**Hand-over note: strapping machine for packing rooms**

I spent the day with a mail-order packer who still ties cartons with a hand tool. They want a semi-automatic strapping table. The operator lays plastic band round the carton by hand; the machine then tightens, joins and cuts it, and feeds the next length. Our dealers expect to sell 1,500 a year.

**The work**
- Cartons from 150 mm wide, up to 50 kg.
- Six straps a minute through a shift, each up to 2 m long.
- Tension adjustable from 50 to 450 N. The joint must hold it, and band is the only consumable they will stock.

**What it must accept**
- Polypropylene band 12 × 0.6 mm. Other sites use widths from 6 to 15 mm.
- Coils of 10 kg: core bore 200 mm, width 190 mm, outside 410 mm.
- A 230 V earthed socket, with electrical equipment to EN 60204-1. There is no compressed air.

**Room and handling**
- It ships standing on one 1,200 × 800 mm pallet, whichever way its wheels point.
- Work surface no higher than 800 mm, because heavy cartons are lifted on.
- Under 80 kg without the coil. One person wheels it between benches, and it must stay put while in use.

**Use and safety**
- One person changes the coil and clears a jam without tools.
- Nothing may move under power while the mechanism is exposed.
- The rooms are dry, 5 to 40 °C, with a lot of cardboard dust.

**Money**
Dealers need a price that leaves us about €950 for parts and assembly. The customer compared us with cheap imports and won't pay for speed that he can't use.

**Design reasoning**

## What a 450 N loop asks for

Three loads size the machine.

- **Band pull, 450 N.** Something must hold the tip, something must pull, and something must keep the loop tight while the joint is made.
- **A 50 kg carton, 490 N,** set down anywhere on the surface, including over the mechanism.
- **Six straps a minute,** so 10 s for each, with up to 2 m of band to feed.

## Where a 410 mm coil can go

| Question | Chosen | Alternative | Why it loses |
|---|---|---|---|
| Coil | Under the table | Beside or behind it | The table is 945 mm long over its hinge nuts and 600 mm deep. A 500 mm reel beside it makes 1,445 mm; a 206 mm reel behind it makes 806 mm. Both overhang the pallet |
| Joint | Hot blade between the layers | Metal clip; friction weld | Clips are a second consumable. A friction weld needs a fast shaker drive of its own |
| Drive | Two gear motors | One motor, belts and clutches | Feeding, reversing and sealing would each need a clutch to buy and adjust |
| Head walls | Cut plate | Castings | Patterns and machining fixtures weigh on the €950 |

The reel sets the height. Its 500 mm flanges hang 46 mm above the floor and end 4 mm under the electrics shelf. The head stands on a deck beside the shelf, and the work surface comes out at 710 mm.

To change the coil, the operator spins off a hand nut and slides off the outer flange. Three claws inside the core carry the coil meanwhile. A sprung shoe brakes the reel, and the band lifts it through a roller arm when the feed pulls.

## One shaft turn makes the joint

Six cams on one shaft drive three sliding bars and three rocker arms. In order:

1. The end gripper pins the band's tip to an anvil. The shaft pauses while the feed motor tightens the loop.
2. The holding gripper clamps the other side of the loop.
3. The blade enters between the layers. The press shears off the supply and pushes both layers onto the blade.
4. The blade leaves, and the press squeezes the melted faces together and waits while they cool.
5. The bars drop and the anvil slides out of the loop.

**Grip.** Each bar is lifted through a spring preloaded to 520 N, which also absorbs differences in band thickness. With smooth faces and friction of 0.25, that holds 2 × 0.25 × 520 = 260 N, too little. Both grippers therefore have teeth that crimp the band into shallow grooves. Whether these hold 450 N is to be tested.

**Torque.** The steepest loaded cam lifts 6.2 mm in 40° (0.70 rad). At twice the mean slope, with the 520 N preload, it needs 520 × 2 × 6.2 / 0.70 = 9.2 Nm. The motor gives 12 Nm.

**Anvil.** It must clear the band. A 5 mm cam lift swings its arm 7.2°, which moves the anvil 19.8 mm and leaves 3.4 mm beyond the guided band edge.

**Heat.** The blade is a slit strip of 1 mm stainless steel, fed directly from a 0.32 to 0.46 V transformer. The gaps above and below it add up to 0.75 mm, 0.45 mm less than two 0.6 mm layers, so the press's spring holds both against the blade.

**Small cartons.** The anvil's far edge is 116 mm from the carton stop, which settles the smallest width.

## Pulling hard and pushing gently

A 56 mm knurled roller drives the band. At 250 rpm it feeds π × 0.056 × 250 / 60 = 0.73 m/s, so 2 m takes 2.7 s. Pulling 450 N at 28.3 mm takes 12.7 Nm of the motor's 16 Nm peak.

A solenoid closes the pinch roller through a 151 : 26 lever: 150 × 151 / 26, less 24 N for the lifting spring, gives about 850 N. At rest the rollers stand 1 mm apart, so band is threaded by hand, and drawn back out unless it jams under the cover. Closing on 0.6 mm band uses 2.3 mm of the 4 mm stroke.

The closed track has one fixed wall and one movable wall, set for band of 6 to 15 mm.

## A work surface that is also the guard

The top is 1.5 mm stainless sheet on two folded ribs. It hinges at the rear and opens 95°, held by gas springs. A heavy carton over the head presses it down 0.5 mm, onto the head's side plates and anvil guides, 2 mm clear of the anvil. A lid sensor is wired to the control board. It is to hold a relay there that feeds both motors and the solenoid, so that opening the top cuts them off whatever the controller does.

## Materials and processes at 1,500 a year

Press tools for the sheet parts would cost too much at this volume. Laser and press brake need none.

| Pieces | Material | Process | What it asks of the shape |
|---|---|---|---|
| Legs, rails | S235 tube 45 × 2, angle, flat | Saw, drill, jig weld, powder coat | Square cuts, stock sections |
| Walls | DC01, 1.2 mm | Laser, spot weld | Flat, lapped on the rails |
| Deck, shelf | S235, 3 mm | Laser, brake | One inside radius |
| Top, band channel | 304 stainless | Laser, fold, spot weld | Open corners |
| Head side plates | 6061-T6, 12 mm | Laser, then bore and tap | Fits never left as cut |
| Cams | 16MnCr5 | Cut, broach, case harden, grind | Arcs, 5.6 mm from 6 mm plate |
| Bars, anvil | O1 tool steel | Mill, harden, grind | Straight sliding faces |
| Bar guide | Cast iron | Mill | One open channel |
| Reel flanges, stop, panel | PP, ABS | Injection mould | Draft, even walls, ribs |

Aluminium side plates save about 2 × 0.34 × (7.85 − 2.70) = 3.5 kg over steel.

The main bought parts are the motors, solenoid, 24 V supply, transformer, gas springs, casters, switches and bearings. One bearing size, 6003, serves both reel and camshaft, and one track roller serves all six cams. Table, coil and carton weigh 68 + 10 + 50 = 128 kg. With the carton in the middle and a level floor, each caster carries 128 / 4 = 32 kg. On an uneven floor two diagonal casters can take almost all of it, 64 kg each, and a carton set down over one of them brings that one to 78 / 2 + 50 = 89 kg. Casters rated for 60 kg would be overloaded both times, and even on a level floor, where a carton over one caster brings it to 78 / 4 + 50 = 69.5 kg. All four are therefore rated for 100 kg, with 80 mm wheels and polyurethane tyres. That still covers a table brought to its 80 kg limit by a reel guard: (80 + 10) / 2 + 50 = 95 kg. The front two have brakes.

## Order of assembly

1. Weld and coat the frame; fit the casters.
2. Stack the cams on their shaft, and put the bars in their guide.
3. Close the side plates round shaft, arms and guide. Press in the right bearing with the shaft's left end, flush with its plate, on a flat anvil. The seal motor covers that end, so it follows.
4. Bolt head and feed unit to the deck, set the roller gap, and lower the deck into the frame.
5. Fit the electrics.
6. Fit reel and brake, thread the band, hinge on the top and screw on the control panel. Finish the wiring, test the earth, the top's included, and run trial cycles.

## Verdict on each target

| Target | Verdict |
|---|---|
| Cartons from 150 mm | Met: 116 mm needed |
| 50 kg carton | Met by the casters: up to 89 kg on one rated for 100. The top is to be tested |
| Six straps a minute | To be tested: sealing about 3 s (estimate) plus 2.7 s feed; blade heat estimated to last to seven a minute. At full power the solenoid is rated for 25% duty, and feeding 2 m alone takes 27%, so the board is to halve its current while feeding. That makes a quarter of the heat, 27 / 4 = 7%, and leaves 18%, or 1.8 s in every 10 s, for tightening at full power. Whether half the current grips well enough to feed is to be tested |
| Tension 50 to 450 N | To be tested: the motor suffices, but the knurl needs a grip of 450 / 850 = 0.53 |
| Joint holds the tension | To be tested |
| Band 6 to 15 mm | Guides met; joints at both ends of the range to be tested |
| Coil size | Met: 199 mm over the claws' corners for the 200 mm core, 190 mm between the flanges, 500 mm flanges round the 410 mm coil |
| 230 V, EN 60204-1 | Fused inlet and earth studs fitted; to be tested |
| Dry rooms, 5 to 40 °C, cardboard dust | Dust missed: the fan's slots in the rear wall have no filter and need one. The electrics' heat at 40 °C is to be measured with it in place |
| Pallet 1,200 × 800 mm | Met: about 1,040 × 700 mm with the wheels turned outward |
| Surface up to 800 mm | Met: 710 mm |
| Under 80 kg | Estimated 68 kg as drawn. A reel guard of 1.2 mm steel on all four sides would add 2 × (0.82 + 0.49) × 0.4 × 1.2 × 7.85 = 9.9 kg, which makes about 78 kg; to be weighed with it |
| Wheeled by one, stays put | Casters and brakes fitted; to be tested |
| Coil and jams without tools | Coil met: hand nut, and the 500 mm flange passes under the front rail at 505 mm. Jams missed: the rollers stand open, but the track's cover is screwed on. It needs knurled screws, and a pivot screw with a hand knob so that the pinch lever lifts off first; to be tried with the solenoid in place. The two fences over the cover must come off by hand too. Their screw heads have only 0.8 mm below the top, too little for knurled ones, so another way to hold them has to be worked out |
| No powered motion when open | Missed: the reel under the table has no guard. It needs one that opens by hand and then drops the top's relay, at some cost in weight. How its front lets a 500 mm flange out, and how it closes off flanges that hang 46 mm above the floor, has to be worked out. The top is to be tested: lid sensor fitted, relay planned on the board |
| €950 | Not costed: part prices and assembly hours, with the changes below, must be added up before release. Served by two stock motors, cut plate, no press tools and shared bearings |

**Weak spots I accept, all but the blade's heat**
- The cutting gap is 0.02 mm, but the bars' side play can open it to 0.08 mm, and tilt adds more. There is no adjustable gib. Whether the press still cuts band cleanly at the widest gap is to be tested; if not, the bar guide needs one.
- The blade has no thermostat. The top transformer tap suits steady work and must be turned down for slow work, or the blade overheats. This one can't stay, because cardboard dust could catch fire: a temperature sensor on the blade must switch the transformer's supply, which must also go off when the top opens. Where a sensor can sit on a blade that passes between the straps, and at what temperature it switches, has to be worked out. Even without current the blade can burn a hand, so a sign under the top, facing the operator once the top is open, warns that it stays hot for a while.
- The solenoid has only 1.7 mm of stroke to spare.
- The hand nut's thread is cut in plastic and will wear first.

The changes still called for above are not yet in the model: it lacks the reel guard and its cut-off, the knurled screws, hand knob and hand-released fences for the track, the fan's filter, and the blade's temperature sensor and supply cut-off.

design.py (build123d, millimetres) builds the pieces and their assembly, and ends with product, the parts list, where each made piece names the folder of its shop programs. Its other words: bodies: what moves as one, the first standing still; joins: how the copies of a body hold; joints: a tree, each at 0 in the pose drawn; stops: copies that meet at the end of a range; loops: pins that close a linkage; followers: pushed along until they touch; rolls: how it runs on the floor; springs: their two ends; cables: drawn only; order: each copy with the way it comes from, and how far; show: about six seconds of the product at work; along: threaded on before the wire is fixed; bends: pressed aside as the other moves; carries: the load of its use; yearly: how many are made in a year; spec: the ratings, loads, sizes and flows of such a product. Part 1 of 4:

FILE: design.py
"""Semi-automatic strapping table: welded frame, hinged top, braked reel, feed unit and cam-driven sealing head."""
from math import acos, asin, atan2, cos, degrees, radians, sin, sqrt, tan

from build123d import *


def about(size, middle=0):
    return middle - size / 2, middle + size / 2


def polar(r, angle):
    return r * cos(radians(angle)), r * sin(radians(angle))


# Frame
LENGTH, DEPTH, HEIGHT = 910, 580, 710
LEG, LEG_Z, TUBE_WALL, FOOT_T = 45, 108, 2, 12
LOW_RAIL, LOW_RAIL_Z = 25, 121
BODY_Z, RAIL_H, RAIL_T, RAIL_INSET = 505, 45, 3, 5
UPPER_H, UPPER_W, BAR_H, CROSS_X = 30, 20, 25, -60
PANEL_T, PANEL_Z, PANEL_H = 1.2, 530, 160
LEG_X, LEG_Y = (LENGTH - LEG) / 2, (DEPTH - LEG) / 2
SPAN_X, SPAN_Y = LENGTH - 2 * LEG, DEPTH - 2 * LEG
WALL_X, WALL_Y = LENGTH / 2 - RAIL_INSET - RAIL_T, DEPTH / 2 - RAIL_INSET - RAIL_T
PLATE_T, DECK_X, DECK_W, SHELF_Z = 3, -17, 524, 553  # deck and shelf
DECK_Z = BODY_Z + RAIL_T + PLATE_T
SCREW_Z, DECK_SCREW_Y, LEDGE_Y = 519, 130, 251
WINDOW, WINDOW_Z = (32, 44), 624
NAMEPLATE, NAMEPLATE_AT, RATING, RATING_AT, LABEL_T = (232, 50), (196, 611), (65, 20), (176, 600), 0.5
HOT_SIGN, HOT_SIGN_AT = (80, 50), (215, -75)  # under the top, over the head

# Strap, top and stop
STRAP_W, STRAP_T, STRAP_Y = 12, 0.6, -25
TOP_L, TOP_FRONT, TOP_REAR, TOP_T, TOP_H, TOP_R = 920, -297, 300, 1.5, 20, 3
UNDER = HEIGHT - TOP_T
HINGE_Y, HINGE_Z, OPENS = 296, 697, 95
SLOT_W, SLOT_END, CHANNEL_Z, CHANNEL_END = 18, 302, 695, 152
RIB_L, RIB_Y = 530, (-135, 110)  # under the parcel
STAY_FOOT, STAY_HEAD, STAY_LUG_T = (8, 660), (213, UNDER - 10), 8  # pins of the gas springs
STOP_X, STOP_L, STOP_H, STOP_WALL = 285, 210, 24, 2.5
STOP_SCREWS = [(20, y) for y in (-75, -46, 46, 75)]

# Casters
WHEEL_D, WHEEL_W, TRAIL, STEM = 80, 30, 42, 12

# Reel and brake
REEL_X, REEL_Z, FLANGE_D, FLANGE_T, DISH, HUB_Z, RIBS = -165, 296, 500, 4, 35, -9, 12
CORE_D, COIL_D, COIL_W = 200, 410, 190
HUB_END = COIL_W / 2 + HUB_Z
NUT_D, NUT_H, NUT_THREAD, NUT_SKIRT = 68, 54, 32, 16
CLAW_L, CLAW_W, SPIDER_HUB, SPIDER_SET = 90, 25, (28, 32), 8  # inside the coil's core
HANGER_Y, HANGER_W, HANGER_Z = 126, 100, 185
HOUSING_L, HOUSING_T, HOUSING_PCD, DRUM_D, DRUM_T = 60, 10, 58, 160, 10
ROD, ROD_BEND, BRAKE_Y, BRAKE_L, BRAKE_SLOPE, BRAKE_LIFT = 10, 15, 111, 320, 28, 12
BRAKE_TIP, BRAKE_TAIL, SLEEVE_L, SHOE_D, SHOE_BORE, SHOE_L, SHOE_AT, HOOK_AT = 178, 76, 45, 20, 9.7, 45, 25, 190
BRAKE_Z = REEL_Z + (DRUM_D + SHOE_D) / 2 / cos(radians(BRAKE_SLOPE))
ANCHOR, STOP_SLEEVE_D = (35, -91), 16  # of the brake spring, from the reel's axis, and of the brake's stop
ARM_ROLLER = (ROD + 0.3, 18, 24, 38)  # bore, waist, rims, width
GUIDE_ROLLER, WAIST_FLAT = (8.2, 27, 34, 27), STRAP_W / 2 + 0.5
ROLLER_X, ROLLER_Z, BRACKET_Z, BRACKET_GAP, BRACKET_T, BRACKET_SCREW = 439, 481, 450, 28, 2, 32
WALL_SCREWS = [(y, 0) for y in (*about(2 * DECK_SCREW_Y), *about(2 * BRACKET_SCREW, STRAP_Y))]

# Sealing head, with heights from the camshaft
HEAD_X, CAM_Z, ANVIL_Z, PIVOT_Z = 215, 580, 120, -55
CHEEK_X, CHEEK_T, CHEEK_STEP, CHEEK_TOP, HORN = 54, 12, 16, ANVIL_Z + 4, (-66, -26)
LAND_Z = ANVIL_Z + 8  # a loaded top settles on the horns and the anvil guides, 2 above the anvil
JOURNAL, SEAT, KEY, KEY_L, KEYWAY = 17, 34.98, 5, 90, 10.8  # 6003 bearings, DIN 6885 key
CAM_R, CAM_T, CAM_PITCH, CAM_BORE, SPACER_L, SHIM = 28, 5.6, 14, 17.03, 10, 1
DISC_T, CAM_SPACER_D = 6, 28  # the plate that the vane disc is cut from and the cams are ground from
FOLLOWER_R, FOLLOWER_W = 8.5, 7  # LR50/5 track rollers
CAM_HOLES = [(0, 19), (0, -19)]
BAR_PITCH, BAR_DEPTH, BAR_Z, PLAY, CUT_GAP, BORE, BORE_L = 2 * CAM_PITCH, 22, 48, 0.04, 0.02, 16, 50
PIN_Z, OVERTRAVEL, HOOK_Z, HOOK_Y = 58, 2, 102, -23
BLOCK_Z, BLOCK_H, BLOCK_BACK, LID_T, LID_Z, LID_H = 54, 40, 23, 6, 73, 46
DROP, END_DROP, BITE, GROOVE, GROOVE_END = 9, 2, 0.2, 0.3, 12  # the teeth crimp the strap into grooves of the anvil
GULLETS = {"holding": (-4, 0, 4), "end": (-8, -4, 0, 4)}
PAD_X, PAD_BACK, PAD_H = -19, 15, 3  # the holding gripper pins the lower strap to this pad, below the blade's path
SLOT_H, MOUTH = 3.1, (6, 1.8)  # the strap's way through the end gripper
UNDERSIZE = 0.02  # of a dowel's reamed hole
ARM_T, ARM_REACH, ARM_LIFT, ARM_Y, ARM_TOP, ARM_TAIL = 5, 40, 5, 38, 161, (66, 14)
ARM_SCREWS = [(ARM_Y, 137), (ARM_Y, 149)]
ANVIL_W, ANVIL_FRONT, ANVIL_L, ANVIL_T, TONGUE_W, TONGUE_T = 3 * BAR_PITCH, -10, 80, 6, 4, 3
SPRING_D, SPRING_WIRE, SPRING_FREE, SPRING_L = 10, 1.3, 42, 50  # 18 N as fitted, 37 N at most
INNER_D, INNER_WIRE, INNER_FREE, INNER_L = 15, 3, 36.5, 30  # 520 N as fitted
NECK, ROD_NECK, ARM_SPRING_X = 2.8, 4.4, -8.5  # where the springs' loops lie
EYE, ROD_EYE = [(neck + SPRING_WIRE) / 2 + 0.05 for neck in (NECK, ROD_NECK)]
SPRING_ROD_Z, LID_PIN_Z = PIVOT_Z + ARM_TAIL[1] + SPRING_L - EYE - ROD_EYE, HOOK_Z - SPRING_L + 2 * EYE
BLOCK_SCREWS = [(16, BLOCK_Z + 10), (16, BLOCK_Z + 30)]
LID_SCREWS = [(x, BLOCK_Z + z) for x in (-48, 48) for z in (6, 34)]
GUIDE_L, GUIDE_SCREWS, GUIDE_DOWELS = 70, [(y, ANVIL_Z - 9) for y in (26, 76)], [(y, ANVIL_Z - 9) for y in (36, 66)]
LUG_W, ANVIL_SPRING_D, ANVIL_WIRE, ANVIL_FREE, ANVIL_SPRING_Z = 20, 12, 1.1, 41, ANVIL_Z - 16
LUG_Y = ARM_Y + 2.5 + LUG_W / 2
LUG_SCREWS, ANVIL_PINS = [(-20, y) for y in about(10, LUG_Y)], [(33, 18), (33, 18 + SPRING_L - NECK - ANVIL_WIRE - 0.1)]
MOTOR_SCREWS, GEARHEAD_L, SPIGOT_L = [(y, z) for y in (-33, 33) for z in (-33, 33)], 45, 2
FOOT_Y, SENSOR_R, SENSOR_ANGLES, PAUSES = 60, 29, (135, 180), {"heating": 165, "cooling": 233}
VANE_ANGLES = (*SENSOR_ANGLES, *[SENSOR_ANGLES[0] + 360 - turn for turn in PAUSES.values()])
BLADE_W, BLADE_T, BLADE_Z, BLADE_TIP, BLADE_RAKE, BLADE_BACK = 24, 1, ANVIL_Z - 0.7, -10, 3, 26
BLADE_LAND, BLADE_BEVEL, CLOSE_HOLE = 0.3, 20, 4.1  # close holes on M4 screws locate the blade
TERMINAL_X, TERMINAL_W, TERMINAL_T, TERMINAL_Z = about(13), 10, 6, (58, 112)
BLADE_SCREW_Z, HOLDER_SCREW_Z, LEAD_SCREW_Z = 106, (76, 88), 64
HOLDER_SCREWS = [(x, z) for x in TERMINAL_X for z in HOLDER_SCREW_Z]
FENCE_X, FENCE_T, FENCE_LIP, FENCE_TAIL, FENCE_SCREWS = (47, 90), 1.5, 15, 50, (31, 41)
LEAF_T, LEAF_Z, LEAF_RELIEF, START_PIVOT, START_STOP, SWITCH_AT = 2, ANVIL_Z - 4.5, 5, (-10, -24), (-6.5, -15), (7, -46)
SWITCH_SCREWS = [(SWITCH_AT[0], SWITCH_AT[1] + y) for y in (-4.75, 4.75)]


def arm_angle(lift):
    """From upright to an arm's follower, seen from its pivot."""
    return degrees(acos((PIVOT_Z**2 + ARM_REACH**2 - (CAM_R + FOLLOWER_R + lift) ** 2) / (-2 * PIVOT_Z * ARM_REACH)))


STUD, SWING = polar(ARM_REACH, 90 - arm_angle(0)), arm_angle(ARM_LIFT) - arm_angle(0)
BEHIND = degrees(atan2(STUD[1] + PIVOT_Z, STUD[0]))
END_LIFT, HOLD_LIFT = END_DROP + BITE, DROP - PAD_H + BITE
HEAT_LIFT = BLADE_Z - BLADE_T - 0.05 - (ANVIL_Z - DROP)  # without strap the press stops just under the blade
CAMS = {  # from left to right: where the follower stands, and (degrees of the cycle, lift)
    "anvil": (BEHIND, [(254, 0), (318, ARM_LIFT), (322, ARM_LIFT), (358, 0)]),
    "holding": (90, [(50, 0), (90, HOLD_LIFT), (238, HOLD_LIFT), (280, 0)]),
    "separator": (180 - BEHIND, [(92, 0), (128, ARM_LIFT), (322, ARM_LIFT), (358, 0)]),  # the blade follows it in between the straps
    "press": (90, [(100, 0), (152, HEAT_LIFT), (178, HEAT_LIFT), (190, 6.2), (208, 6.2), (228, 8.7), (238, 8.7), (290, 0)]),
    "heater": (BEHIND, [(92, ARM_LIFT), (128, 0), (186, 0), (218, ARM_LIFT)]),
    "end": (90, [(10, 0), (40, END_LIFT), (238, END_LIFT), (268, 0)])}
CAM_X = {name: (i - 3) * CAM_PITCH for i, name in enumerate(CAMS)}
BARS, ARMS = ("holding", "press", "end"), {"anvil": 1, "separator": -1, "heater": 1}  # 1: behind the camshaft
ARM_X = {name: CAM_X[name] + CAM_PITCH / 2 for name in ARMS}
TEETH = {name: sorted({CAM_X[name] + x + side for x in gullets for side in (-2, 2)}) for name, gullets in GULLETS.items()}

# Feed unit, measured down the strap from the end gripper
FEED_X, FEED_Z, FEED_SLOPE, FEED_T = HEAD_X + 43, CAM_Z + ANVIL_Z - 7.5, 17, 5
TRACK_W, TRACK_H, TRACK_TRAVEL = STRAP_W + 0.8, 2, (-3, 6)  # the width plate moves out or in, for strap of 15 to 6
GUIDE_FRONT, GUIDE_BACK, GUIDE_H, GUIDE_FROM, GUIDE_TO, FLARE = -23, 15, 10, 3, 168, (10, 4)
COVER_FROM, COVER_T = -1, 2
NIP, DRIVE_D, PINCH_D, ROLL_W, NIP_OPEN = 100, 56, 32, 14, 1  # at rest the rollers stand open
ROLLER_WINDOWS = {26: TRACK_H / 2, 46: -TRACK_H / 2 - 2}  # length, and the height that it reaches in the strap guide
DRIVE_KEY, DRIVE_KEYWAY, DRIVE_HUB, DRIVE_SET, DRIVE_SHOULDER = 4, 7.8, 12, -11, 4  # DIN 6885 key
DRIVE_JOURNAL, DRIVE_SEAT, DRIVE_BEARING_W, BEARING_PLATE_T, POST_L = 20, 31.98, 7, 8, 25  # 6804 bearing
DRIVE_AT = (NIP, -(DRIVE_D + STRAP_T) / 2)
PINCH_AT = (NIP, DRIVE_AT[1] + (DRIVE_D + PINCH_D) / 2 + NIP_OPEN)
LEVER_PIVOT, LEVER_SPRING, LEVER_END, LEVER_SCREWS, LEVER_H, LEVER_Y = 74, 127, 135, (88, 127), 20, (-25.3, 14.7)
BUSH_D, BUSH_L, PINCH_ARM_L, PINCH_ARM_W, PINCH_ARM_T = 14, 45, 150, 24, 4
LIFTER_D, LIFTER_WIRE, LIFTER_FREE, LIFTER_L = 9, 0.9, 23, 17  # 12 N as fitted
SOLENOID_L, SOLENOID_H, SOLENOID_ROD, SOLENOID_STROKE = 60, 50, 10, 4
SOLENOID_SCREWS = [(0, y) for y in about(32)]
FEED_MOTOR_SCREWS = [(DRIVE_AT[0] + x, DRIVE_AT[1] + y) for x in (-20, 20) for y in (-20, 20)]
POSTS = [polar(44, a) for a in (180, 270, 0)]
TRACK_SCREWS, COVER_SCREWS = [(55, -5), (140, -5)], [(42, -17), (150, -17)]
ENTRY_W = -(GUIDE_ROLLER[1] + STRAP_T) / 2
ENTRY_AT = ((ROLLER_X - FEED_X - ENTRY_W * sin(radians(FEED_SLOPE))) / cos(radians(FEED_SLOPE)), ENTRY_W)
FEED_FEET = [(x, STRAP_Y + 42) for x in (305, 395)]
HEAD_FEET = [(HEAD_X + x * (CHEEK_X + CHEEK_T / 2), STRAP_Y + y * FOOT_Y) for x in (-1, 1) for y in (-1, 1)]

# Controls
TRAY_AT, TRAY, TRAY_RIM, TRAY_DEPTH, TRAY_T = (-143, 621), (295, 84), 8, 10, 2.5
ROCKER_AT, DIAL_AT, RESET_AT, FEED_AT = [((i - 1.5) * 65, -4) for i in range(4)]
TRAY_SCREWS = [(x * (TRAY[0] / 2 - 4), y * (TRAY[1] / 2 - 4)) for x in (-1, 1) for y in (-1, 1)]
KNOB_D, KNOB_H, TICKS, DIAL_TURN = 28, 15, 11, 270
TENSION_AT = (-100, 640)  # dial in the rear wall

# Electrics
BOARD, BOARD_AT, STANDOFF = (150, 100), (-170, -120), 8
BOARD_HOLES = [(x * (BOARD[0] / 2 - 5), y * (BOARD[1] / 2 - 5)) for x in (-1, 0, 1) for y in (-1, 1)]
PORTS = {"supply": (-52, 42), "feed motor": (26, 42), "seal motor": (52, 42), "fan": (-70, 26), "solenoid": (68, 8),  # pin 1 of each connector
         "length": (-58, -43), "reset": (-42, -43), "feed": (-29, -43), "start": (-15, -43), "tension": (-69, -28),
         "lid": (10, -43), "cam A": (28, -43), "cam B": (46, -43)}
SUPPLY_AT, SUPPLY_SCREWS = (-210, 40), [(x, y) for x in (-75, 75) for y in (-25, 25)]
TRANSFORMER_AT, TRANSFORMER_SCREWS = (190, 170), [(-40, 0), (40, 0)]
SHELF_EARTH, DECK_EARTH, TOP_EARTH, STUD_FOOT, CLIP_Z = (-360, 200), (100, 200), (-380, 225), 1, 600
INLET_AT, FAN_AT, LID_SENSOR_Y = (-340, 620), (215, 630), WALL_Y - 8.5
FAN_SCREWS = [(x, z) for x in (-25, 25) for z in (-25, 25)]

CLINCH = {4: 5.4, 5: 6.4}  # holes for self-clinching nuts
PITCH = {2: 0.4, 3: 0.5, 4: 0.7, 5: 0.8, 6: 1, 8: 1.25, 12: 1.75, 16: 2}
CUT, LOW, HIGH = Mode.SUBTRACT, (Align.CENTER, Align.CENTER, Align.MIN), (Align.CENTER, Align.CENTER, Align.MAX)
X, Y, Z = Vector(1, 0, 0), Vector(0, 1, 0), Vector(0, 0, 1)
DOWN, FRONT, REAR, RIGHT, LEFT = Rot(180, 0, 0), Rot(90, 0, 0), Rot(-90, 0, 0), Plane.YZ.location, Rot(0, -90, 0)


# Features
def block(x, y, z, mode=Mode.ADD):
    """A box between two values on each axis."""
    with Locations((min(x), min(y), min(z))):
        Box(*(abs(b - a) for a, b in (x, y, z)), align=Align.MIN, mode=mode)


def shifted(points, by):
    return [(x + by[0], y + by[1]) for x, y in points]


def circles(d, points, mode=CUT):
    with Locations(*points):
        Circle(d / 2, mode=mode)


def drill(face, d, points, depth):
    """Holes into a face whose z points out of the piece."""
    with Locations(face), Locations(*points):
        Cylinder(d / 2, depth, align=HIGH, mode=CUT)


def tap(face, d, points, depth):
    """Blind threads, with the tap drill three pitches deeper."""
    drill(face, d, points, depth)
    drill(face, d - PITCH[d], points, depth + 3 * PITCH[d])


def revolved(*points):
    with BuildPart() as p:
        with BuildSketch(Plane.XZ):
            Polygon(*points, align=None)
        revolve(axis=Axis.Z)
    return p.part


def stepped(start, *steps, bore=0, edge=0.3):
    """A round piece along z from (diameter, length) steps, with its ends chamfered."""
    points, z = [], start
    for d, length in steps:
        points += [(d / 2, z), (d / 2, z + length)]
        z += length
    r0, r1 = points[0][0], points[-1][0]
    if edge:
        points = [(r0 - edge, start), (r0, start + edge), *points[1:-1], (r1, z - edge), (r1 - edge, z)]
    return revolved((bore / 2, start), *points, (bore / 2, z))


def flange(root, out, up, width, reach, t, r=None, angle=90):
    """A bend and its leg; root is the middle of the bend's start, on the inner face."""
    r = r or t
    with BuildPart() as p:
        with BuildSketch(Plane(root, x_dir=out, z_dir=out.cross(up))):
            with Locations((0, r)):
                Circle(r + t)
                Circle(r, mode=CUT)
                Polygon((0, 0), *[polar(2 * (r + t), a - 90) for a in (0, angle / 2, angle)], align=None, mode=Mode.INTERSECT)
                with Locations(Rot(0, 0, angle - 90) * Pos(r, 0)):
                    Rectangle(t, reach - r, align=Align.MIN)
        extrude(amount=width / 2, both=True)
    return p.part


def square_tube(size, length):
    with BuildPart() as p:
        with BuildSketch():
            RectangleRounded(size, size, 2 * TUBE_WALL)
            offset(amount=-TUBE_WALL, mode=CUT)
        extrude(amount=length / 2, both=True)
    return p.part


def angle_rail(w, h, hole, at):
    with BuildPart() as p:
        block(about(SPAN_X), (0, w), (0, RAIL_T))
        block(about(SPAN_X), (0, RAIL_T), (0, h))
        drill(DOWN, hole, [(0, at - WALL_Y - RAIL_T)], RAIL_T)
    return p.part


def keyed_bore():
    Circle(CAM_BORE / 2, mode=CUT)
    Rectangle(KEYWAY, KEY + PLAY, align=(Align.MIN, Align.CENTER), mode=CUT)


def ticks(width, mode=Mode.ADD):
    with PolarLocations(KNOB_D / 2 + 5, TICKS, 90 - DIAL_TURN / 2, DIAL_TURN, endpoint=True):
        Rectangle(6, width, mode=mode)


def keyseat(z, length):
    with BuildPart() as p:
        with BuildSketch(Plane.YZ.offset(JOURNAL / 2 - 3)), Locations((0, z)):
            SlotOverall(length, KEY, rotation=90)
        extrude(amount=KEY)
    return p.part


# Frame
def make_leg():
    return square_tube(LEG, UNDER - LEG_Z)


def make_low_rail():
    return square_tube(LOW_RAIL, SPAN_Y)


def make_cross_member():
    return square_tube(BAR_H, 2 * (WALL_Y - PANEL_T))


def make_foot_plate():
    with BuildPart() as p:
        with BuildSketch():
            RectangleRounded(LEG - 2 * TUBE_WALL - 0.3, LEG - 2 * TUBE_WALL - 0.3, 3)
            Circle(STEM / 2, mode=CUT)
        extrude(amount=FOOT_T)
    return p.part


def make_lower_rail():
    return angle_rail(RAIL_H, RAIL_H, CLINCH[5], LEDGE_Y)


def make_upper_rail():
    return angle_rail(UPPER_W, UPPER_H, 8, LID_SENSOR_Y)


def make_upper_bar():
    with BuildPart() as p:
        Box(SPAN_Y, BAR_H, RAIL_T, align=LOW)
    return p.part


def make_left_bar():
    with BuildPart() as p:
        block(about(SPAN_Y), (0, RAIL_H), (0, RAIL_T))
    return p.part


def make_right_bar():
    with BuildPart() as p:
        add(make_left_bar())
        drill(Pos(0, SCREW_Z - BODY_Z, RAIL_T), 5.5, WALL_SCREWS, RAIL_T)
    return p.part


def wall(width):
    with Locations((0, PANEL_H / 2)):
        Rectangle(width, PANEL_H)

def make_front_panel():
    at = TRAY_AT[0], TRAY_AT[1] - PANEL_Z
    with BuildPart() as p:
        with BuildSketch():
            wall(SPAN_X)
            with Locations(at):
                RectangleRounded(TRAY[0] - 2 * TRAY_RIM + 3, TRAY[1] - 2 * TRAY_RIM + 3, 4, mode=CUT)
            circles(2.3, shifted(TRAY_SCREWS, at))
        extrude(amount=PANEL_T)
    return p.part


def make_rear_panel():
    fan = FAN_AT[0], FAN_AT[1] - PANEL_Z
    with BuildPart() as p:
        with BuildSketch():
            wall(SPAN_X)
            with Locations((INLET_AT[0], INLET_AT[1] - PANEL_Z)):
                Rectangle(27.4, 31.4, mode=CUT)  # fused IEC 60320 C14 inlet
            with Locations(fan), GridLocations(0, 7, 1, 7):
                SlotOverall(40, 4, mode=CUT)
            circles(4.5, shifted(FAN_SCREWS, fan))
            with Locations((TENSION_AT[0], TENSION_AT[1] - PANEL_Z)):
                Circle(3.6, mode=CUT)
                ticks(1.5, CUT)
        extrude(amount=PANEL_T)
    return p.part


def make_left_panel():
    with BuildPart() as p:
        with BuildSketch():
            wall(SPAN_Y)
        extrude(amount=PANEL_T)
    return p.part


def make_right_panel():
    with BuildPart() as p:
        with BuildSketch():
            wall(SPAN_Y)
            with Locations((STRAP_Y, WINDOW_Z - PANEL_Z)):
                RectangleRounded(*WINDOW, 2, mode=CUT)
        extrude(amount=PANEL_T)
    return p.part

def make_shelf():  # carries the electrics above the reel
    left, right, corner, edge = PANEL_T - WALL_X, DECK_X - 17, 2 - SPAN_X / 2, WALL_Y - PANEL_T - 2 * PLATE_T
    with BuildPart() as p:
        block((left, right), about(SPAN_Y - 4), (-PLATE_T, 0))
        block((corner, right), (-edge, edge), (-PLATE_T, 0))
        for side in (-1, 1):
            add(flange(((corner + right) / 2, side * edge, -PLATE_T), Y * side, -Z, right - corner, SHELF_Z - DECK_Z, PLATE_T))
        drill(Pos(), 4.5, shifted(SUPPLY_SCREWS, SUPPLY_AT), PLATE_T)
        drill(Pos(), 4.2, shifted(BOARD_HOLES, BOARD_AT), PLATE_T)
        drill(Pos(), 4, [SHELF_EARTH], PLATE_T)
    return p.part


def make_deck():
    left, right, inner = DECK_X + 2 * PLATE_T, WALL_X - 2 * PLATE_T, SPAN_Y / 2 - 2
    with BuildPart() as p:
        block((left, SPAN_X / 2 - 3), about(DECK_W), (-PLATE_T, 0))
        add(flange((left, 0, 0), -X, Z, DECK_W, 36, PLATE_T))
        block((left, right), (-inner, inner), (-PLATE_T, 0))
        add(flange((right, 0, 0), X, Z, 2 * inner, 17, PLATE_T))
        block((ROLLER_X - 18, WALL_X), about(2 * BRACKET_SCREW + 22, STRAP_Y), (-PLATE_T, 17), CUT)
        drill(Pos(), 6.6, HEAD_FEET + FEED_FEET, PLATE_T)
        drill(Pos(), 9, [(0, -LEDGE_Y), (0, LEDGE_Y)], PLATE_T)  # room for the welded frame's scatter
        with BuildSketch(), Locations(SOLENOID_AT), Locations(*SOLENOID_SCREWS):
            SlotCenterToCenter(4, 5.5)  # sets the rollers' gap
        extrude(amount=-PLATE_T, mode=CUT)
        drill(Pos(), 4, [DECK_EARTH], PLATE_T)
        drill(Pos(), CLINCH[4], shifted(TRANSFORMER_SCREWS, TRANSFORMER_AT), PLATE_T)
        drill(Pos(WALL_X, 0, SCREW_Z - DECK_Z) * RIGHT, CLINCH[4], [(-DECK_SCREW_Y, 0), (DECK_SCREW_Y, 0)], PLATE_T)
    return p.part


def make_hinge_lug():
    with BuildPart() as p:
        with BuildSketch():
            with Locations((-12, 0)):
                SlotCenterToCenter(24, 14)
            Circle(3.2, mode=CUT)
        extrude(amount=RAIL_T / 2, both=True)
    return p.part


def make_stay_lug():
    with BuildPart() as p:
        block((-10, 30), about(20), (-STAY_LUG_T, 0))
        drill(Pos(), 6, [(0, 0)], STAY_LUG_T)
    return p.part


def make_top_lug():  # in stainless steel
    return make_stay_lug()


def label(size):
    with BuildPart() as p:
        with BuildSketch():
            RectangleRounded(*size, 1)
        extrude(amount=LABEL_T)
    return p.part


def make_nameplate():
    return label(NAMEPLATE)


def make_rating_plate():
    return label(RATING)


def make_hot_sign():  # warns that the blade stays hot
    return label(HOT_SIGN)


# Top
def make_top():
    bend, drop = TOP_R + TOP_T, TOP_H - TOP_T
    x, front, rear, ear = TOP_L / 2 - bend, TOP_FRONT + bend, TOP_REAR - bend, HINGE_Y + 8
    with BuildPart() as p:
        block((-x, x), (front, ear), (0, TOP_T))
        block(about(SPAN_X - 6), (rear, ear), (0, TOP_T), CUT)
        add(flange((0, front, 0), -Y, -Z, 2 * x - 1, drop, TOP_T, TOP_R))
        add(flange((0, rear, 0), Y, -Z, SPAN_X - 10, drop, TOP_T, TOP_R))
        for side in (-1, 1):
            add(flange((side * x, (front + 0.5 + ear) / 2, 0), X * side, -Z, ear - front - 0.5, drop, TOP_T, TOP_R))
        block((-TOP_L, SLOT_END), about(SLOT_W, STRAP_Y), (-TOP_H, TOP_T), CUT)
        drill(Pos(STOP_X, STRAP_Y, TOP_T), 4.5, STOP_SCREWS, TOP_T)
        for face in (TOP_L / 2, TOP_T - TOP_L / 2):
            for d, point in ((8.2, (HINGE_Y, 0)), (6.2, (-LEG_Y, 1))):
                drill(Pos(face, 0, HINGE_Z - UNDER) * RIGHT, d, [point], TOP_T)
    return p.part


def hat(length):
    t, depth = PANEL_T, UNDER - CHANNEL_Z
    with BuildPart() as p:
        block(about(length), about(SLOT_W - 2 * t), (0, t))
        for side in (-1, 1):
            add(flange((0, side * (SLOT_W / 2 - t), t), Y * side, Z, length, depth - 3 * t, t))
            add(flange((0, side * (SLOT_W / 2 + t), depth - 2 * t), Z, Y * side, length, 15, t))
    return p.part


def make_channel():
    t, half, floor = PANEL_T, (CHANNEL_END + LENGTH / 2) / 2, SLOT_W - 2 * PANEL_T
    with BuildPart() as p:
        add(hat(2 * half))
        block((half, half + 2), about(floor), (0, t))
        add(flange((half + 2, 0, 0), X, -Z, floor, 15, t, angle=30))  # leads the strap in
    return p.part


def make_top_rib():
    return hat(RIB_L)


EDGE_L = TOP_L - 4
EDGE_SECTION = [(0, 0), (0, 19), (-1.5, 18.5), (-3, 16), *[(y, z + dz) for z in (11, 6) for y, dz in ((-3, 1), (-2, 0), (-3, -1))], (-3, 0)]


def make_edge_strip():
    with BuildPart() as p:
        with BuildSketch(Plane.YZ):
            Polygon(*EDGE_SECTION, align=None)
        extrude(amount=EDGE_L / 2, both=True)
    return p.part


def tapered(x, y, height, slope=0):
    """A moulded block with draft; its far top edge may be sloped off."""
    with BuildPart() as p:
        with BuildSketch(), Locations((sum(x) / 2, sum(y) / 2)):
            Rectangle(abs(x[1] - x[0]), abs(y[1] - y[0]))
        extrude(amount=height, taper=1)
        if slope:
            chamfer(p.edges().group_by(Axis.Z)[-1].sort_by(Axis.X)[-1], slope)
    return p.part


def stop_hollow():
    w = STOP_WALL
    with BuildPart() as p:
        add(tapered((3.5, 46 - w), (30 + w, STOP_L / 2 - 14 - w), 18 - w, 9.5))
        add(tapered((20 + w, 44 - w), (-38, 38), 8 - w))
        mirror(about=Plane.ZX)
    return p.part


def make_package_stop():
    end = STOP_L / 2
    with BuildPart() as p:
        add(tapered((0, 3.5), (13, end), STOP_H))
        with BuildSketch(Plane.YZ):
            Polygon((12, STOP_H - 12), (28, STOP_H), (12, STOP_H), align=None)
        extrude(amount=4, mode=CUT)
        add(tapered((1, 46), (30, end - 14), 18, 11))
        add(tapered((20, 44), (-5, 34), 8))
        add(stop_hollow(), mode=CUT)
        with BuildSketch(Plane.XY.offset(18 - STOP_WALL)), Locations(*STOP_SCREWS[2:]):  # ribs tie the bosses to the fence
            Rectangle(STOP_SCREWS[0][0] - 2, 1.8, align=(Align.MAX, Align.CENTER))
        extrude(amount=STOP_WALL - 17.5, taper=0.5)
        with Locations(*STOP_SCREWS[2:]):
            Cone(4, 4.3, 16, align=LOW)
            Cone(1.7, 1.55, 18 - STOP_WALL, align=LOW, mode=CUT)
        split(bisect_by=Plane.ZX)
        mirror(about=Plane.ZX)
    return p.part


# Reel, brake and guide rollers
def make_flange():
    r, core, t = FLANGE_D / 2, CORE_D / 2 - 0.2, FLANGE_T
    with BuildPart() as p:
        add(revolved((8.6, -DISH), (core - 3, -DISH), (core, 0), (r, 0), (r - 0.2, 8), (r - 3, 8), (r - 3.2, t), (core - t + 0.4, t),
                     (core - 3 - t + 0.4, t - DISH), (12.8, t - DISH), (12.5, HUB_Z), (8.85, HUB_Z)))
        with BuildSketch(Plane.XY.offset(t)):
            for ring in (200, 155):
                Circle(ring + 1)
                Circle(ring - 1, mode=CUT)
            with PolarLocations(core, RIBS, start_angle=-4):
                Rectangle(r - 2 - core, 2.2, align=(Align.MIN, Align.CENTER))
        extrude(amount=2.5)
        with BuildSketch(Plane.XY.offset(HUB_Z)):  # seat of the drive pin
            Rectangle(30, 5.4)
        extrude(amount=-6, taper=1, mode=CUT)
    return p.part


def make_hand_nut():
    r, h, skirt = NUT_D / 2, NUT_H, NUT_SKIRT
    with BuildPart() as p:
        add(revolved((8.5, 0), (11, 0), (11.5, h - 3), (r - 4.3, h - 3), (r - 3, skirt), (40, skirt), (40, skirt + 3), (r, skirt + 3),
                     (r - 1.2, h - 1.5), (r - 2.7, h), (8, h), (8, h - NUT_THREAD), (8.25, h - NUT_THREAD)))
        with Locations((0, 0, skirt + 3)), PolarLocations(r - 0.5, 10):
            Cone(2.3, 1.7, h - skirt - 5, align=LOW)
    return p.part


def make_core_spider():  # three claws carry the coil while the outer flange is off, and keep the inner one on
    t, root = PLATE_T, CORE_D / 2 - 1.5 - 2 * PLATE_T
    with BuildPart() as p:
        with BuildSketch():
            Circle(35)
            with PolarLocations(0, 3):
                Rectangle(root, CLAW_W, align=(Align.MIN, Align.CENTER))
            Circle(SPIDER_HUB[0] / 2 + 0.15, mode=CUT)
        extrude(amount=-t)
        with PolarLocations(0, 3):
            add(flange((root, 0, -t), X, -Z, CLAW_W, CLAW_L - t, t))
    return p.part


def make_spider_hub():
    with BuildPart() as p:
        add(stepped(0, SPIDER_HUB, bore=JOURNAL + 0.1))
        drill(Pos(0, SPIDER_HUB[0] / 2, SPIDER_SET) * REAR, 5, [(0, 0)], SPIDER_HUB[0] / 2)
    return p.part


DRUM_Y = HANGER_Y + PLATE_T - SPACER_L - SHIM - DRUM_T
SHAFT_BACK = STRAP_Y - HANGER_Y - PLATE_T - HOUSING_L - 5
SHAFT_TIP, SHAFT_THREAD = HUB_END + NUT_H - 2, 52


def make_reel_shaft():
    collar, journal = STRAP_Y - DRUM_Y, JOURNAL - 0.015  # g6: slides through its bearings by hand
    with BuildPart() as p:
        add(stepped(SHAFT_BACK, (journal, 3.65), (12, 1.35), (journal, collar - SHAFT_BACK - 5), (25, -HUB_END - collar),
                    (JOURNAL, SHAFT_TIP - SHAFT_THREAD - 4 + HUB_END), (13, 4), (16, SHAFT_THREAD), edge=1))
        add(keyseat(collar - DRUM_T / 2, DRUM_T), mode=CUT)
        drill(Pos(JOURNAL, 0, 3 - HUB_END) * RIGHT, 5, [(0, 0)], 2 * JOURNAL)
    return p.part


def make_brake_drum():
    with BuildPart() as p:
        with BuildSketch():
            Circle(DRUM_D / 2)
            keyed_bore()
            circles(36, [polar(48, 60 * i + 30) for i in range(6)])
        extrude(amount=DRUM_T)
    return p.part


HOUSING_SCREWS = [polar(HOUSING_PCD / 2, 90 + 120 * i) for i in range(3)]
BRAKE_STOP = polar(50, BRAKE_LIFT - BRAKE_SLOPE + degrees(asin((SHOE_D + STOP_SLEEVE_D) / 2 / 50)))
BRAKE_STOP_AT = BRAKE_STOP[0], BRAKE_STOP[1] + BRAKE_Z - REEL_Z


def make_bearing_housing():
    with BuildPart() as p:
        add(stepped(0, (70, HOUSING_T), (44, HOUSING_L - HOUSING_T), bore=30))
        drill(DOWN, SEAT, [(0, 0)], 10)
        drill(Pos(0, 0, HOUSING_L), SEAT, [(0, 0)], 10)
        drill(DOWN, 5, [(x, -y) for x, y in HOUSING_SCREWS], HOUSING_T)
    return p.part


def make_hanger():
    top, bottom, x = SHELF_Z - PLATE_T - REEL_Z, HANGER_Z - REEL_Z, HANGER_W / 2 + 10
    with BuildPart() as p:
        block((-x, x), (bottom, top), (-PLATE_T, 0))
        for side in (-1, 1):
            add(flange((side * x, (top + bottom) / 2, -PLATE_T), X * side, -Z, top - bottom, 60, PLATE_T))
        drill(Pos(), 30, [(0, 0)], PLATE_T)
        drill(Pos(), 5.5, HOUSING_SCREWS, PLATE_T)
        drill(Pos(), 6, [ANCHOR], PLATE_T)
        drill(Pos(), 6.6, [BRAKE_STOP_AT], PLATE_T)
        drill(Pos(), ROD + 1, [(0, BRAKE_Z - REEL_Z)], PLATE_T)
    return p.part


def make_pivot_sleeve():
    return stepped(0, (20, SLEEVE_L), bore=ROD + 0.4)


def make_brake_arm():
    with BuildPart() as p:
        with BuildLine() as line:
            FilletPolyline((0, BRAKE_TAIL), (0, 0), (BRAKE_L, 0), (BRAKE_L, -BRAKE_TIP), radius=ROD_BEND)
        with BuildSketch(Plane.XZ.offset(-BRAKE_TAIL)):
            Circle(ROD / 2)
        sweep(path=line.wire())
        drill(Pos(0, -ROD / 2) * FRONT, 4, [(HOOK_AT, 0)], ROD)
    return p.part


def make_brake_shoe():
    return stepped(0, (SHOE_D, SHOE_L), bore=SHOE_BORE, edge=0)


def waisted(bore, waist, rim, width):
    flat = WAIST_FLAT
    with BuildPart() as p:
        with BuildSketch(Plane.XZ):
            with BuildLine():
                Polyline((rim / 2, width / 2 - 1), (rim / 2, width / 2), (bore / 2, width / 2), (bore / 2, 0), (waist / 2, 0), (waist / 2, flat))
                TangentArc((waist / 2, flat), (rim / 2, width / 2 - 1), tangent=(0, 1))
            make_face()
        revolve(axis=Axis.Z)
        mirror(about=Plane.XY)
    return p.part


def make_arm_roller():
    return waisted(*ARM_ROLLER)


def make_guide_roller():
    return waisted(*GUIDE_ROLLER)


def make_roller_bracket():
    t, half, height, width, tab = BRACKET_T, BRACKET_GAP / 2, SCREW_Z + 9 - BRACKET_Z, 20, 20
    with BuildPart() as p:
        block((-width, 0), (t - half, half - t), (0, t))
        for side in (-1, 1):
            add(flange((-width / 2, side * (half - t), t), Y * side, Z, width, height - t, t))
        block((-2 * t, 0), about(2 * BRACKET_GAP), (height - tab - 2.5, height), CUT)
        block((-2 * t - 1.5, 0), about(2 * BRACKET_GAP), (height - tab - 2.5, height - tab), CUT)
        for side in (-1, 1):
            add(flange((-2 * t, side * (half + t), height - tab / 2), X, Y * side, tab, BRACKET_SCREW + 8 - half - t, t))
        drill(RIGHT, CLINCH[4], [(y, SCREW_Z - BRACKET_Z) for y in about(2 * BRACKET_SCREW)], t)
        axle = [(ROLLER_X - WALL_X, ROLLER_Z - BRACKET_Z)]
        drill(Pos(0, -half - t) * FRONT, 8.2, axle, t)
        drill(Pos(0, half) * FRONT, 6.4, axle, t)
    return p.part


# Sealing head
def cheek(side):
    """Drawn in the plane of the cams; side is 1 on the right."""
    floor, shoulder, outside = DECK_Z - CAM_Z, BLOCK_Z + BLOCK_H, Pos(0, 0, side * CHEEK_T / 2) * (DOWN if side < 0 else Pos())
    with BuildPart() as p:
        with BuildSketch():
            Polygon((-78, floor), (86, floor), (86, CHEEK_TOP), (CHEEK_STEP, CHEEK_TOP), (CHEEK_STEP, shoulder), (HORN[1], shoulder),
                    (HORN[1], LAND_Z), (HORN[0], LAND_Z), (-78, 36), align=None)
            fillet(vertices().filter_by(lambda v: v.Y > floor), 2)
            Circle(15, mode=CUT)
            circles(10, [(0, PIVOT_Z)])
            circles(5.2, [(y * ARM_TAIL[0], SPRING_ROD_Z) for y in (-1, 1)])
            circles(5 - UNDERSIZE, GUIDE_DOWELS)
            circles(5.5, BLOCK_SCREWS + GUIDE_SCREWS)
            if side > 0:
                circles(8, [polar(SENSOR_R, a) for a in SENSOR_ANGLES])
                with Locations((TRACK_TRAVEL[0] - FENCE_TAIL - 1, CHEEK_TOP)):  # seat of the front fence
                    Rectangle(40, 10, align=Align.MIN, mode=CUT)
            else:
                circles(5, MOTOR_SCREWS)
        extrude(amount=CHEEK_T / 2, both=True)
        drill(outside, SEAT, [(0, 0)], 10 if side > 0 else CHEEK_T)  # on the left it also centres the seal motor's spigot
        tap(Pos(0, floor) * FRONT, 6, [(-FOOT_Y, 0), (FOOT_Y, 0)], 15)
        if side > 0:
            tap(Pos(0, CHEEK_TOP) * REAR, 4, [(s * y, 0) for s in (-1, 1) for y in FENCE_SCREWS], 8)
    return p.part


def make_left_cheek():
    return cheek(-1)


def make_right_cheek():
    return cheek(1)


OUTSIDE, MOTOR_PIN_X = CHEEK_X + CHEEK_T, -51.5
MOTOR_PIN_TURN = 20  # from the keyseat, so that the pin and its punch pass the spring rods


def make_camshaft():
    with BuildPart() as p:
        add(stepped(-OUTSIDE, (JOURNAL + 0.01, CHEEK_T), (22, CHEEK_X - KEY_L / 2), (JOURNAL + 0.01, KEY_L / 2 + OUTSIDE), (12, 1.35),
                    (JOURNAL + 0.01, 3.65), edge=0.5))
        add(keyseat(0, KEY_L), mode=CUT)
        drill(Pos(0, 0, -OUTSIDE) * DOWN, 10.1, [(0, 0)], 21)
        drill(Rot(0, 0, MOTOR_PIN_TURN) * Pos(11, 0, MOTOR_PIN_X) * RIGHT, 4, [(0, 0)], 22)
    return p.part


def cam(name):
    """Dwells are concentric arcs; each rise and fall is two tangent arcs."""
    follower, timing = CAMS[name]
    marks = [(CAM_R + lift, follower - turn) for turn, lift in timing + [(timing[0][0] + 360, timing[0][1])]]
    with BuildPart() as p:
        with BuildSketch():
            with BuildLine():
                for (r0, a0), (r1, a1) in zip(marks, marks[1:]):
                    middle = polar(sqrt(r0 * r1), (a0 + a1) / 2)
                    if r0 == r1:
                        ThreePointArc(polar(r0, a0), middle, polar(r1, a1))
                    else:
                        TangentArc(polar(r0, a0), middle, tangent=polar(1, a0 - 90))
                        TangentArc(polar(r1, a1), middle, tangent=polar(1, a1 + 90))
            make_face()
            keyed_bore()
            circles(6.6, CAM_HOLES)
        extrude(amount=CAM_T / 2, both=True)
    return p.part


def make_anvil_cam():
    return cam("anvil")


def make_holding_cam():
    return cam("holding")


def make_separator_cam():
    return cam("separator")


def make_press_cam():
    return cam("press")


def make_heater_cam():
    return cam("heater")


def make_end_cam():
    return cam("end")


def make_cam_spacer():
    with BuildPart() as p:
        with BuildSketch():
            Circle(CAM_SPACER_D / 2)
            keyed_bore()
        extrude(amount=CAM_PITCH - CAM_T)
    return p.part


def make_vane_disc():
    """Both sensors see a vane at home; one at a time marks the pauses for tension, heating and cooling."""
    with BuildPart() as p:
        with BuildSketch():
            Circle(SENSOR_R - 8)
            for angle in VANE_ANGLES:
                Rectangle(SENSOR_R + 5, 8, rotation=angle, align=(Align.MIN, Align.CENTER))
            keyed_bore()
        extrude(amount=DISC_T)
    return p.part

def make_end_spacer():
    return stepped(0, (22, SPACER_L), bore=JOURNAL + 0.1)


def bar(drop, gullets=(), slopes=(), knife=False, slotted=False):
    """A sliding bar, bored from below for its plunger."""
    w, d, top = BAR_PITCH - CUT_GAP, BAR_DEPTH - PLAY, ANVIL_Z - drop - BAR_Z
    with BuildPart() as p:
        with BuildSketch(Plane.XZ):
            Rectangle(w, top, align=(Align.CENTER, Align.MIN))
            if gullets:
                circles(7, [(x, top + 2.95) for x in gullets])
            if slotted:  # a flat land keeps the strap up against the anvil beside the blade's tip
                with Locations((gullets[0] - 4 - w / 2, top + 2.95)):
                    SlotCenterToCenter(w, 7, mode=CUT)
            if knife:  # leaves a bevelled cutting edge
                circles(8, [(w / 2 - 3.2, top + 2.65)])
            for side in slopes:
                Polygon(*[(side * 6.1, top), (side * w / 2, top - 3), (side * w / 2, top)][::side], align=None, mode=CUT)
            with Locations((0, PIN_Z - BAR_Z + OVERTRAVEL / 2)):
                SlotCenterToCenter(OVERTRAVEL - 0.1, 4.1, rotation=90, mode=CUT)
        extrude(amount=d / 2, both=True)
        drill(DOWN, BORE, [(0, 0)], BORE_L)
        drill(Pos(0, -d / 2) * FRONT, 4, [(0, HOOK_Z - BAR_Z)], 10.5)
        if slotted:
            with BuildSketch(Plane.XZ.offset(-TRACK_W / 2)), Locations((0, FEED_Z - CAM_Z - BAR_Z)):
                Rectangle(w, SLOT_H)
                Polygon((w / 2 - MOUTH[0], -SLOT_H / 2), (w / 2, -SLOT_H / 2 - MOUTH[1]), (w / 2, -SLOT_H / 2), align=None)
            extrude(amount=d, mode=CUT)
    return p.part

def make_holding_gripper():
    return bar(DROP, GULLETS["holding"], slopes=(-1, 1))


def make_press():
    return bar(DROP, knife=True)


def make_end_gripper():
    return bar(END_DROP, GULLETS["end"], slopes=(1,), slotted=True)


AXLE_Z, FORK, FORK_END = CAM_R + FOLLOWER_R, FOLLOWER_W + 0.4, -5.5
PLUNGER_TOP = BAR_Z + BORE_L - INNER_L - AXLE_Z


def make_plunger():
    with BuildPart() as p:
        add(stepped(FORK_END, (BORE - 0.06, PLUNGER_TOP - FORK_END), edge=0))
        chamfer(p.edges().filter_by(GeomType.CIRCLE).sort_by(Axis.Z)[0], 2)
        block(about(FORK), about(BORE), (FORK_END, FOLLOWER_R + 1), CUT)
        drill(Pos(BORE / 2, 0) * RIGHT, 5 - UNDERSIZE, [(0, 0)], BORE)
        drill(Pos(0, -BORE / 2) * FRONT, 4, [(0, PIN_Z - AXLE_Z)], BORE)
    return p.part


def make_guide_block():
    front = -BAR_DEPTH / 2
    with BuildPart() as p:
        block(about(2 * CHEEK_X), (front, BLOCK_BACK), (0, BLOCK_H))
        block(about(3 * BAR_PITCH + CUT_GAP), (front, BAR_DEPTH / 2 + PLAY / 2), (0, BLOCK_H), CUT)
        tap(Pos(0, front, -BLOCK_Z) * FRONT, 5, LID_SCREWS, 12)
        drill(Pos(0, 0, BLOCK_H), 4, ANVIL_PINS[:1], 13)
        for side in (-1, 1):
            tap(Pos(side * CHEEK_X, 0, -BLOCK_Z) * Plane((0, 0, 0), Y * side, X * side).location, 5, [(side * y, z) for y, z in BLOCK_SCREWS], 10)
    return p.part


def make_guide_lid():
    with BuildPart() as p:
        with BuildSketch():
            Rectangle(2 * CHEEK_X - 0.6, LID_H)
            circles(5.5, shifted(LID_SCREWS, (0, -LID_Z)))
            circles(4, [(CAM_X[name], LID_PIN_Z - LID_Z) for name in BARS])
        extrude(amount=LID_T)
    return p.part


def make_rocker_arm():
    inner, outer = ARM_Y - 9, ARM_Y + 9
    with BuildPart() as p:
        with BuildSketch():
            Polygon((0, -9), (outer, 3), (outer, ARM_TOP + 8), (inner, ARM_TOP + 8), (inner, 52), (-5, 6), align=None)
            fillet(vertices().filter_by(lambda v: v.Y > 50), 6)
            Circle(12.5)
            with Locations((ARM_TAIL[0] - 14, ARM_TAIL[1])):
                SlotCenterToCenter(28, 14)
            Circle(7.5, mode=CUT)
            circles(5, [STUD])
            circles(5 - UNDERSIZE, [(ARM_Y, ARM_TOP)])
            circles(4, [*ARM_SCREWS, ARM_TAIL])
        extrude(amount=ARM_T / 2, both=True)
    return p.part


BUSH_FROM = -CHEEK_X - ARM_X["anvil"] + 0.1


def make_arm_bush():
    return stepped(BUSH_FROM, (19, -BUSH_FROM - ARM_T / 2), (15.04, BAR_PITCH - 0.1 + BUSH_FROM + ARM_T / 2), bore=10)


def make_pivot_shaft():
    return stepped(-CHEEK_X - 8, (9.95, 8.1 + 3 * BAR_PITCH), (14, 2 * CHEEK_X - 3 * BAR_PITCH - 0.1), (10.04, 10))


def make_spring_rod():
    with BuildPart() as p:
        add(stepped(-CHEEK_X - 8, (5, 8), (6, 2 * CHEEK_X), (5, 8)))
        with Locations(*[(0, 0, x + ARM_SPRING_X - 1) for x in ARM_X.values()]):
            add(stepped(0, (8, 2), bore=ROD_NECK, edge=0), mode=CUT)
    return p.part


def make_anvil():
    length = ANVIL_FRONT, ANVIL_FRONT + ANVIL_L
    with BuildPart() as p:
        block(about(ANVIL_W), length, (0, ANVIL_T))
        block(about(ANVIL_W + 2 * TONGUE_W), length, (0, TONGUE_T))
        drill(Pos(0, 0, ANVIL_T), 4, LUG_SCREWS + ANVIL_PINS[1:], ANVIL_T)
        block((-ANVIL_W / 2, PAD_X), (ANVIL_FRONT, PAD_BACK), (-PAD_H, 0))
        with Locations(*[Pos(x, GROOVE_END, GROOVE - 2 - low) * FRONT for name, low in (("holding", PAD_H), ("end", 0)) for x in TEETH[name]]):
            Cylinder(2, GROOVE_END - ANVIL_FRONT, align=LOW, mode=CUT)
            Sphere(2, mode=CUT)
    return p.part


GUIDE_T, GROOVE_Z = CHEEK_X - ANVIL_W / 2 - 0.2, CHEEK_X - ANVIL_W / 2 - TONGUE_W - 0.1


def make_anvil_guide():
    with BuildPart() as p:
        block(about(GUIDE_L), (-15, LAND_Z - ANVIL_Z), (0, GUIDE_T))
        block(about(GUIDE_L), (-0.03, TONGUE_T + 0.03), (GROOVE_Z, GUIDE_T), CUT)
        drill(Pos(-CHEEK_STEP - GUIDE_L / 2, -ANVIL_Z, GUIDE_T), 5, GUIDE_SCREWS, GUIDE_T)
        drill(Pos(-CHEEK_STEP - GUIDE_L / 2, -ANVIL_Z, GUIDE_T), 5 - UNDERSIZE, GUIDE_DOWELS, GUIDE_T)
    return p.part


def make_anvil_lug():
    t, root = BRACKET_T, ARM_X["anvil"] + ARM_T / 2 + 0.5 + 2 * BRACKET_T
    with BuildPart() as p:
        block((root, -14), about(LUG_W, LUG_Y), (-t, 0))
        add(flange((root, LUG_Y, -t), -X, -Z, LUG_W, 26, t))
        drill(Pos(), 4.5, LUG_SCREWS, t)
    return p.part


def blade_blank():
    """A slit hairpin that the heating current runs round; its raked tip enters beside the end gripper, where the straps can't droop."""
    t, x, root = BLADE_T, BLADE_W / 2, BLADE_BACK - 2 * BLADE_T
    with BuildPart() as p:
        with BuildSketch():
            Polygon((x, BLADE_TIP), (x, root), (-x, root), (-x, BLADE_TIP + BLADE_RAKE), align=None)
        extrude(amount=-t)
        add(flange((0, root, -t), Y, -Z, BLADE_W, 18, t))
        block(about(1.5), (1, BLADE_BACK), (-21, 0), CUT)
        drill(Pos(0, BLADE_BACK - t, BLADE_SCREW_Z - BLADE_Z) * FRONT, CLOSE_HOLE, [(x, 0) for x in TERMINAL_X], t)
    return p.part


def make_heater_blade():
    with BuildPart() as p:
        add(blade_blank())
        with Locations(Pos(0, BLADE_TIP + BLADE_RAKE / 2, BLADE_LAND - BLADE_T) * Rot(0, 0, -degrees(atan2(BLADE_RAKE, BLADE_W))) * Rot(BLADE_BEVEL, 0, 0)):
            Box(2 * BLADE_W, 10, 2, align=LOW, mode=CUT)
    return p.part


def make_terminal_bar():
    """Clamps a leg of the blade and its lead metal to metal, and sheds their heat before it reaches the insulator."""
    with BuildPart() as p:
        block(about(TERMINAL_W), (0, TERMINAL_T), TERMINAL_Z)
        drill(FRONT, 4, [(0, z) for z in (BLADE_SCREW_Z, *HOLDER_SCREW_Z, LEAD_SCREW_Z)], TERMINAL_T)
    return p.part


INSULATOR_X, INSULATOR_Y = (-12.5, ARM_X["heater"] - ARM_T / 2), (BLADE_BACK + TERMINAL_T, 2 * ARM_Y - BLADE_BACK - TERMINAL_T)


def make_insulator():
    with BuildPart() as p:
        block(INSULATOR_X, INSULATOR_Y, (70, 100))
        drill(Pos(INSULATOR_X[1], 0, PIVOT_Z) * RIGHT, CLOSE_HOLE, ARM_SCREWS, 31)
        drill(Pos(0, INSULATOR_Y[0]) * FRONT, CLOSE_HOLE, HOLDER_SCREWS, 12)
    return p.part


def fence(side):
    """One wall of the way that leads the hand-fed strap end over the lower strap; side is 1 at the rear."""
    t, wall_y, top = FENCE_T, TRACK_W / 2, CHEEK_TOP - FENCE_T
    floor = [FEED_Z - CAM_Z + TRACK_H / 2 + COVER_T + 0.4 - (HEAD_X + x - FEED_X) * tan(radians(FEED_SLOPE)) for x in FENCE_X]
    with BuildPart() as p:
        with BuildSketch(Plane.XZ.offset(-side * wall_y)):
            Polygon(*zip(FENCE_X, floor), (FENCE_X[1], top), (FENCE_X[0], top), align=None)
        extrude(amount=-side * t)
        add(flange((sum(FENCE_X) / 2, side * (wall_y + t), top), Z, Y * side, FENCE_X[1] - FENCE_X[0], FENCE_LIP - wall_y - t, t))
        block((CHEEK_X + 0.5, OUTSIDE + 2), (side * FENCE_LIP, side * FENCE_TAIL), (CHEEK_TOP, CHEEK_TOP + t))
        with BuildSketch(Plane.XY.offset(CHEEK_TOP)), Locations((CHEEK_X + CHEEK_T / 2, 0)):
            if side > 0:
                circles(4.2, [(0, y) for y in FENCE_SCREWS], Mode.ADD)
            else:  # set to the strap's width, like the width plate
                with Locations((0, -FENCE_TAIL)):
                    SlotCenterToCenter(2 * (FENCE_TAIL - FENCE_SCREWS[0] - TRACK_TRAVEL[0]), 4.5, rotation=90)
        extrude(amount=t, mode=CUT)
    return p.part


def make_front_fence():
    return fence(-1)


def make_rear_fence():
    return fence(1)


LEAF_X = ARM_X["separator"] - ARM_T / 2
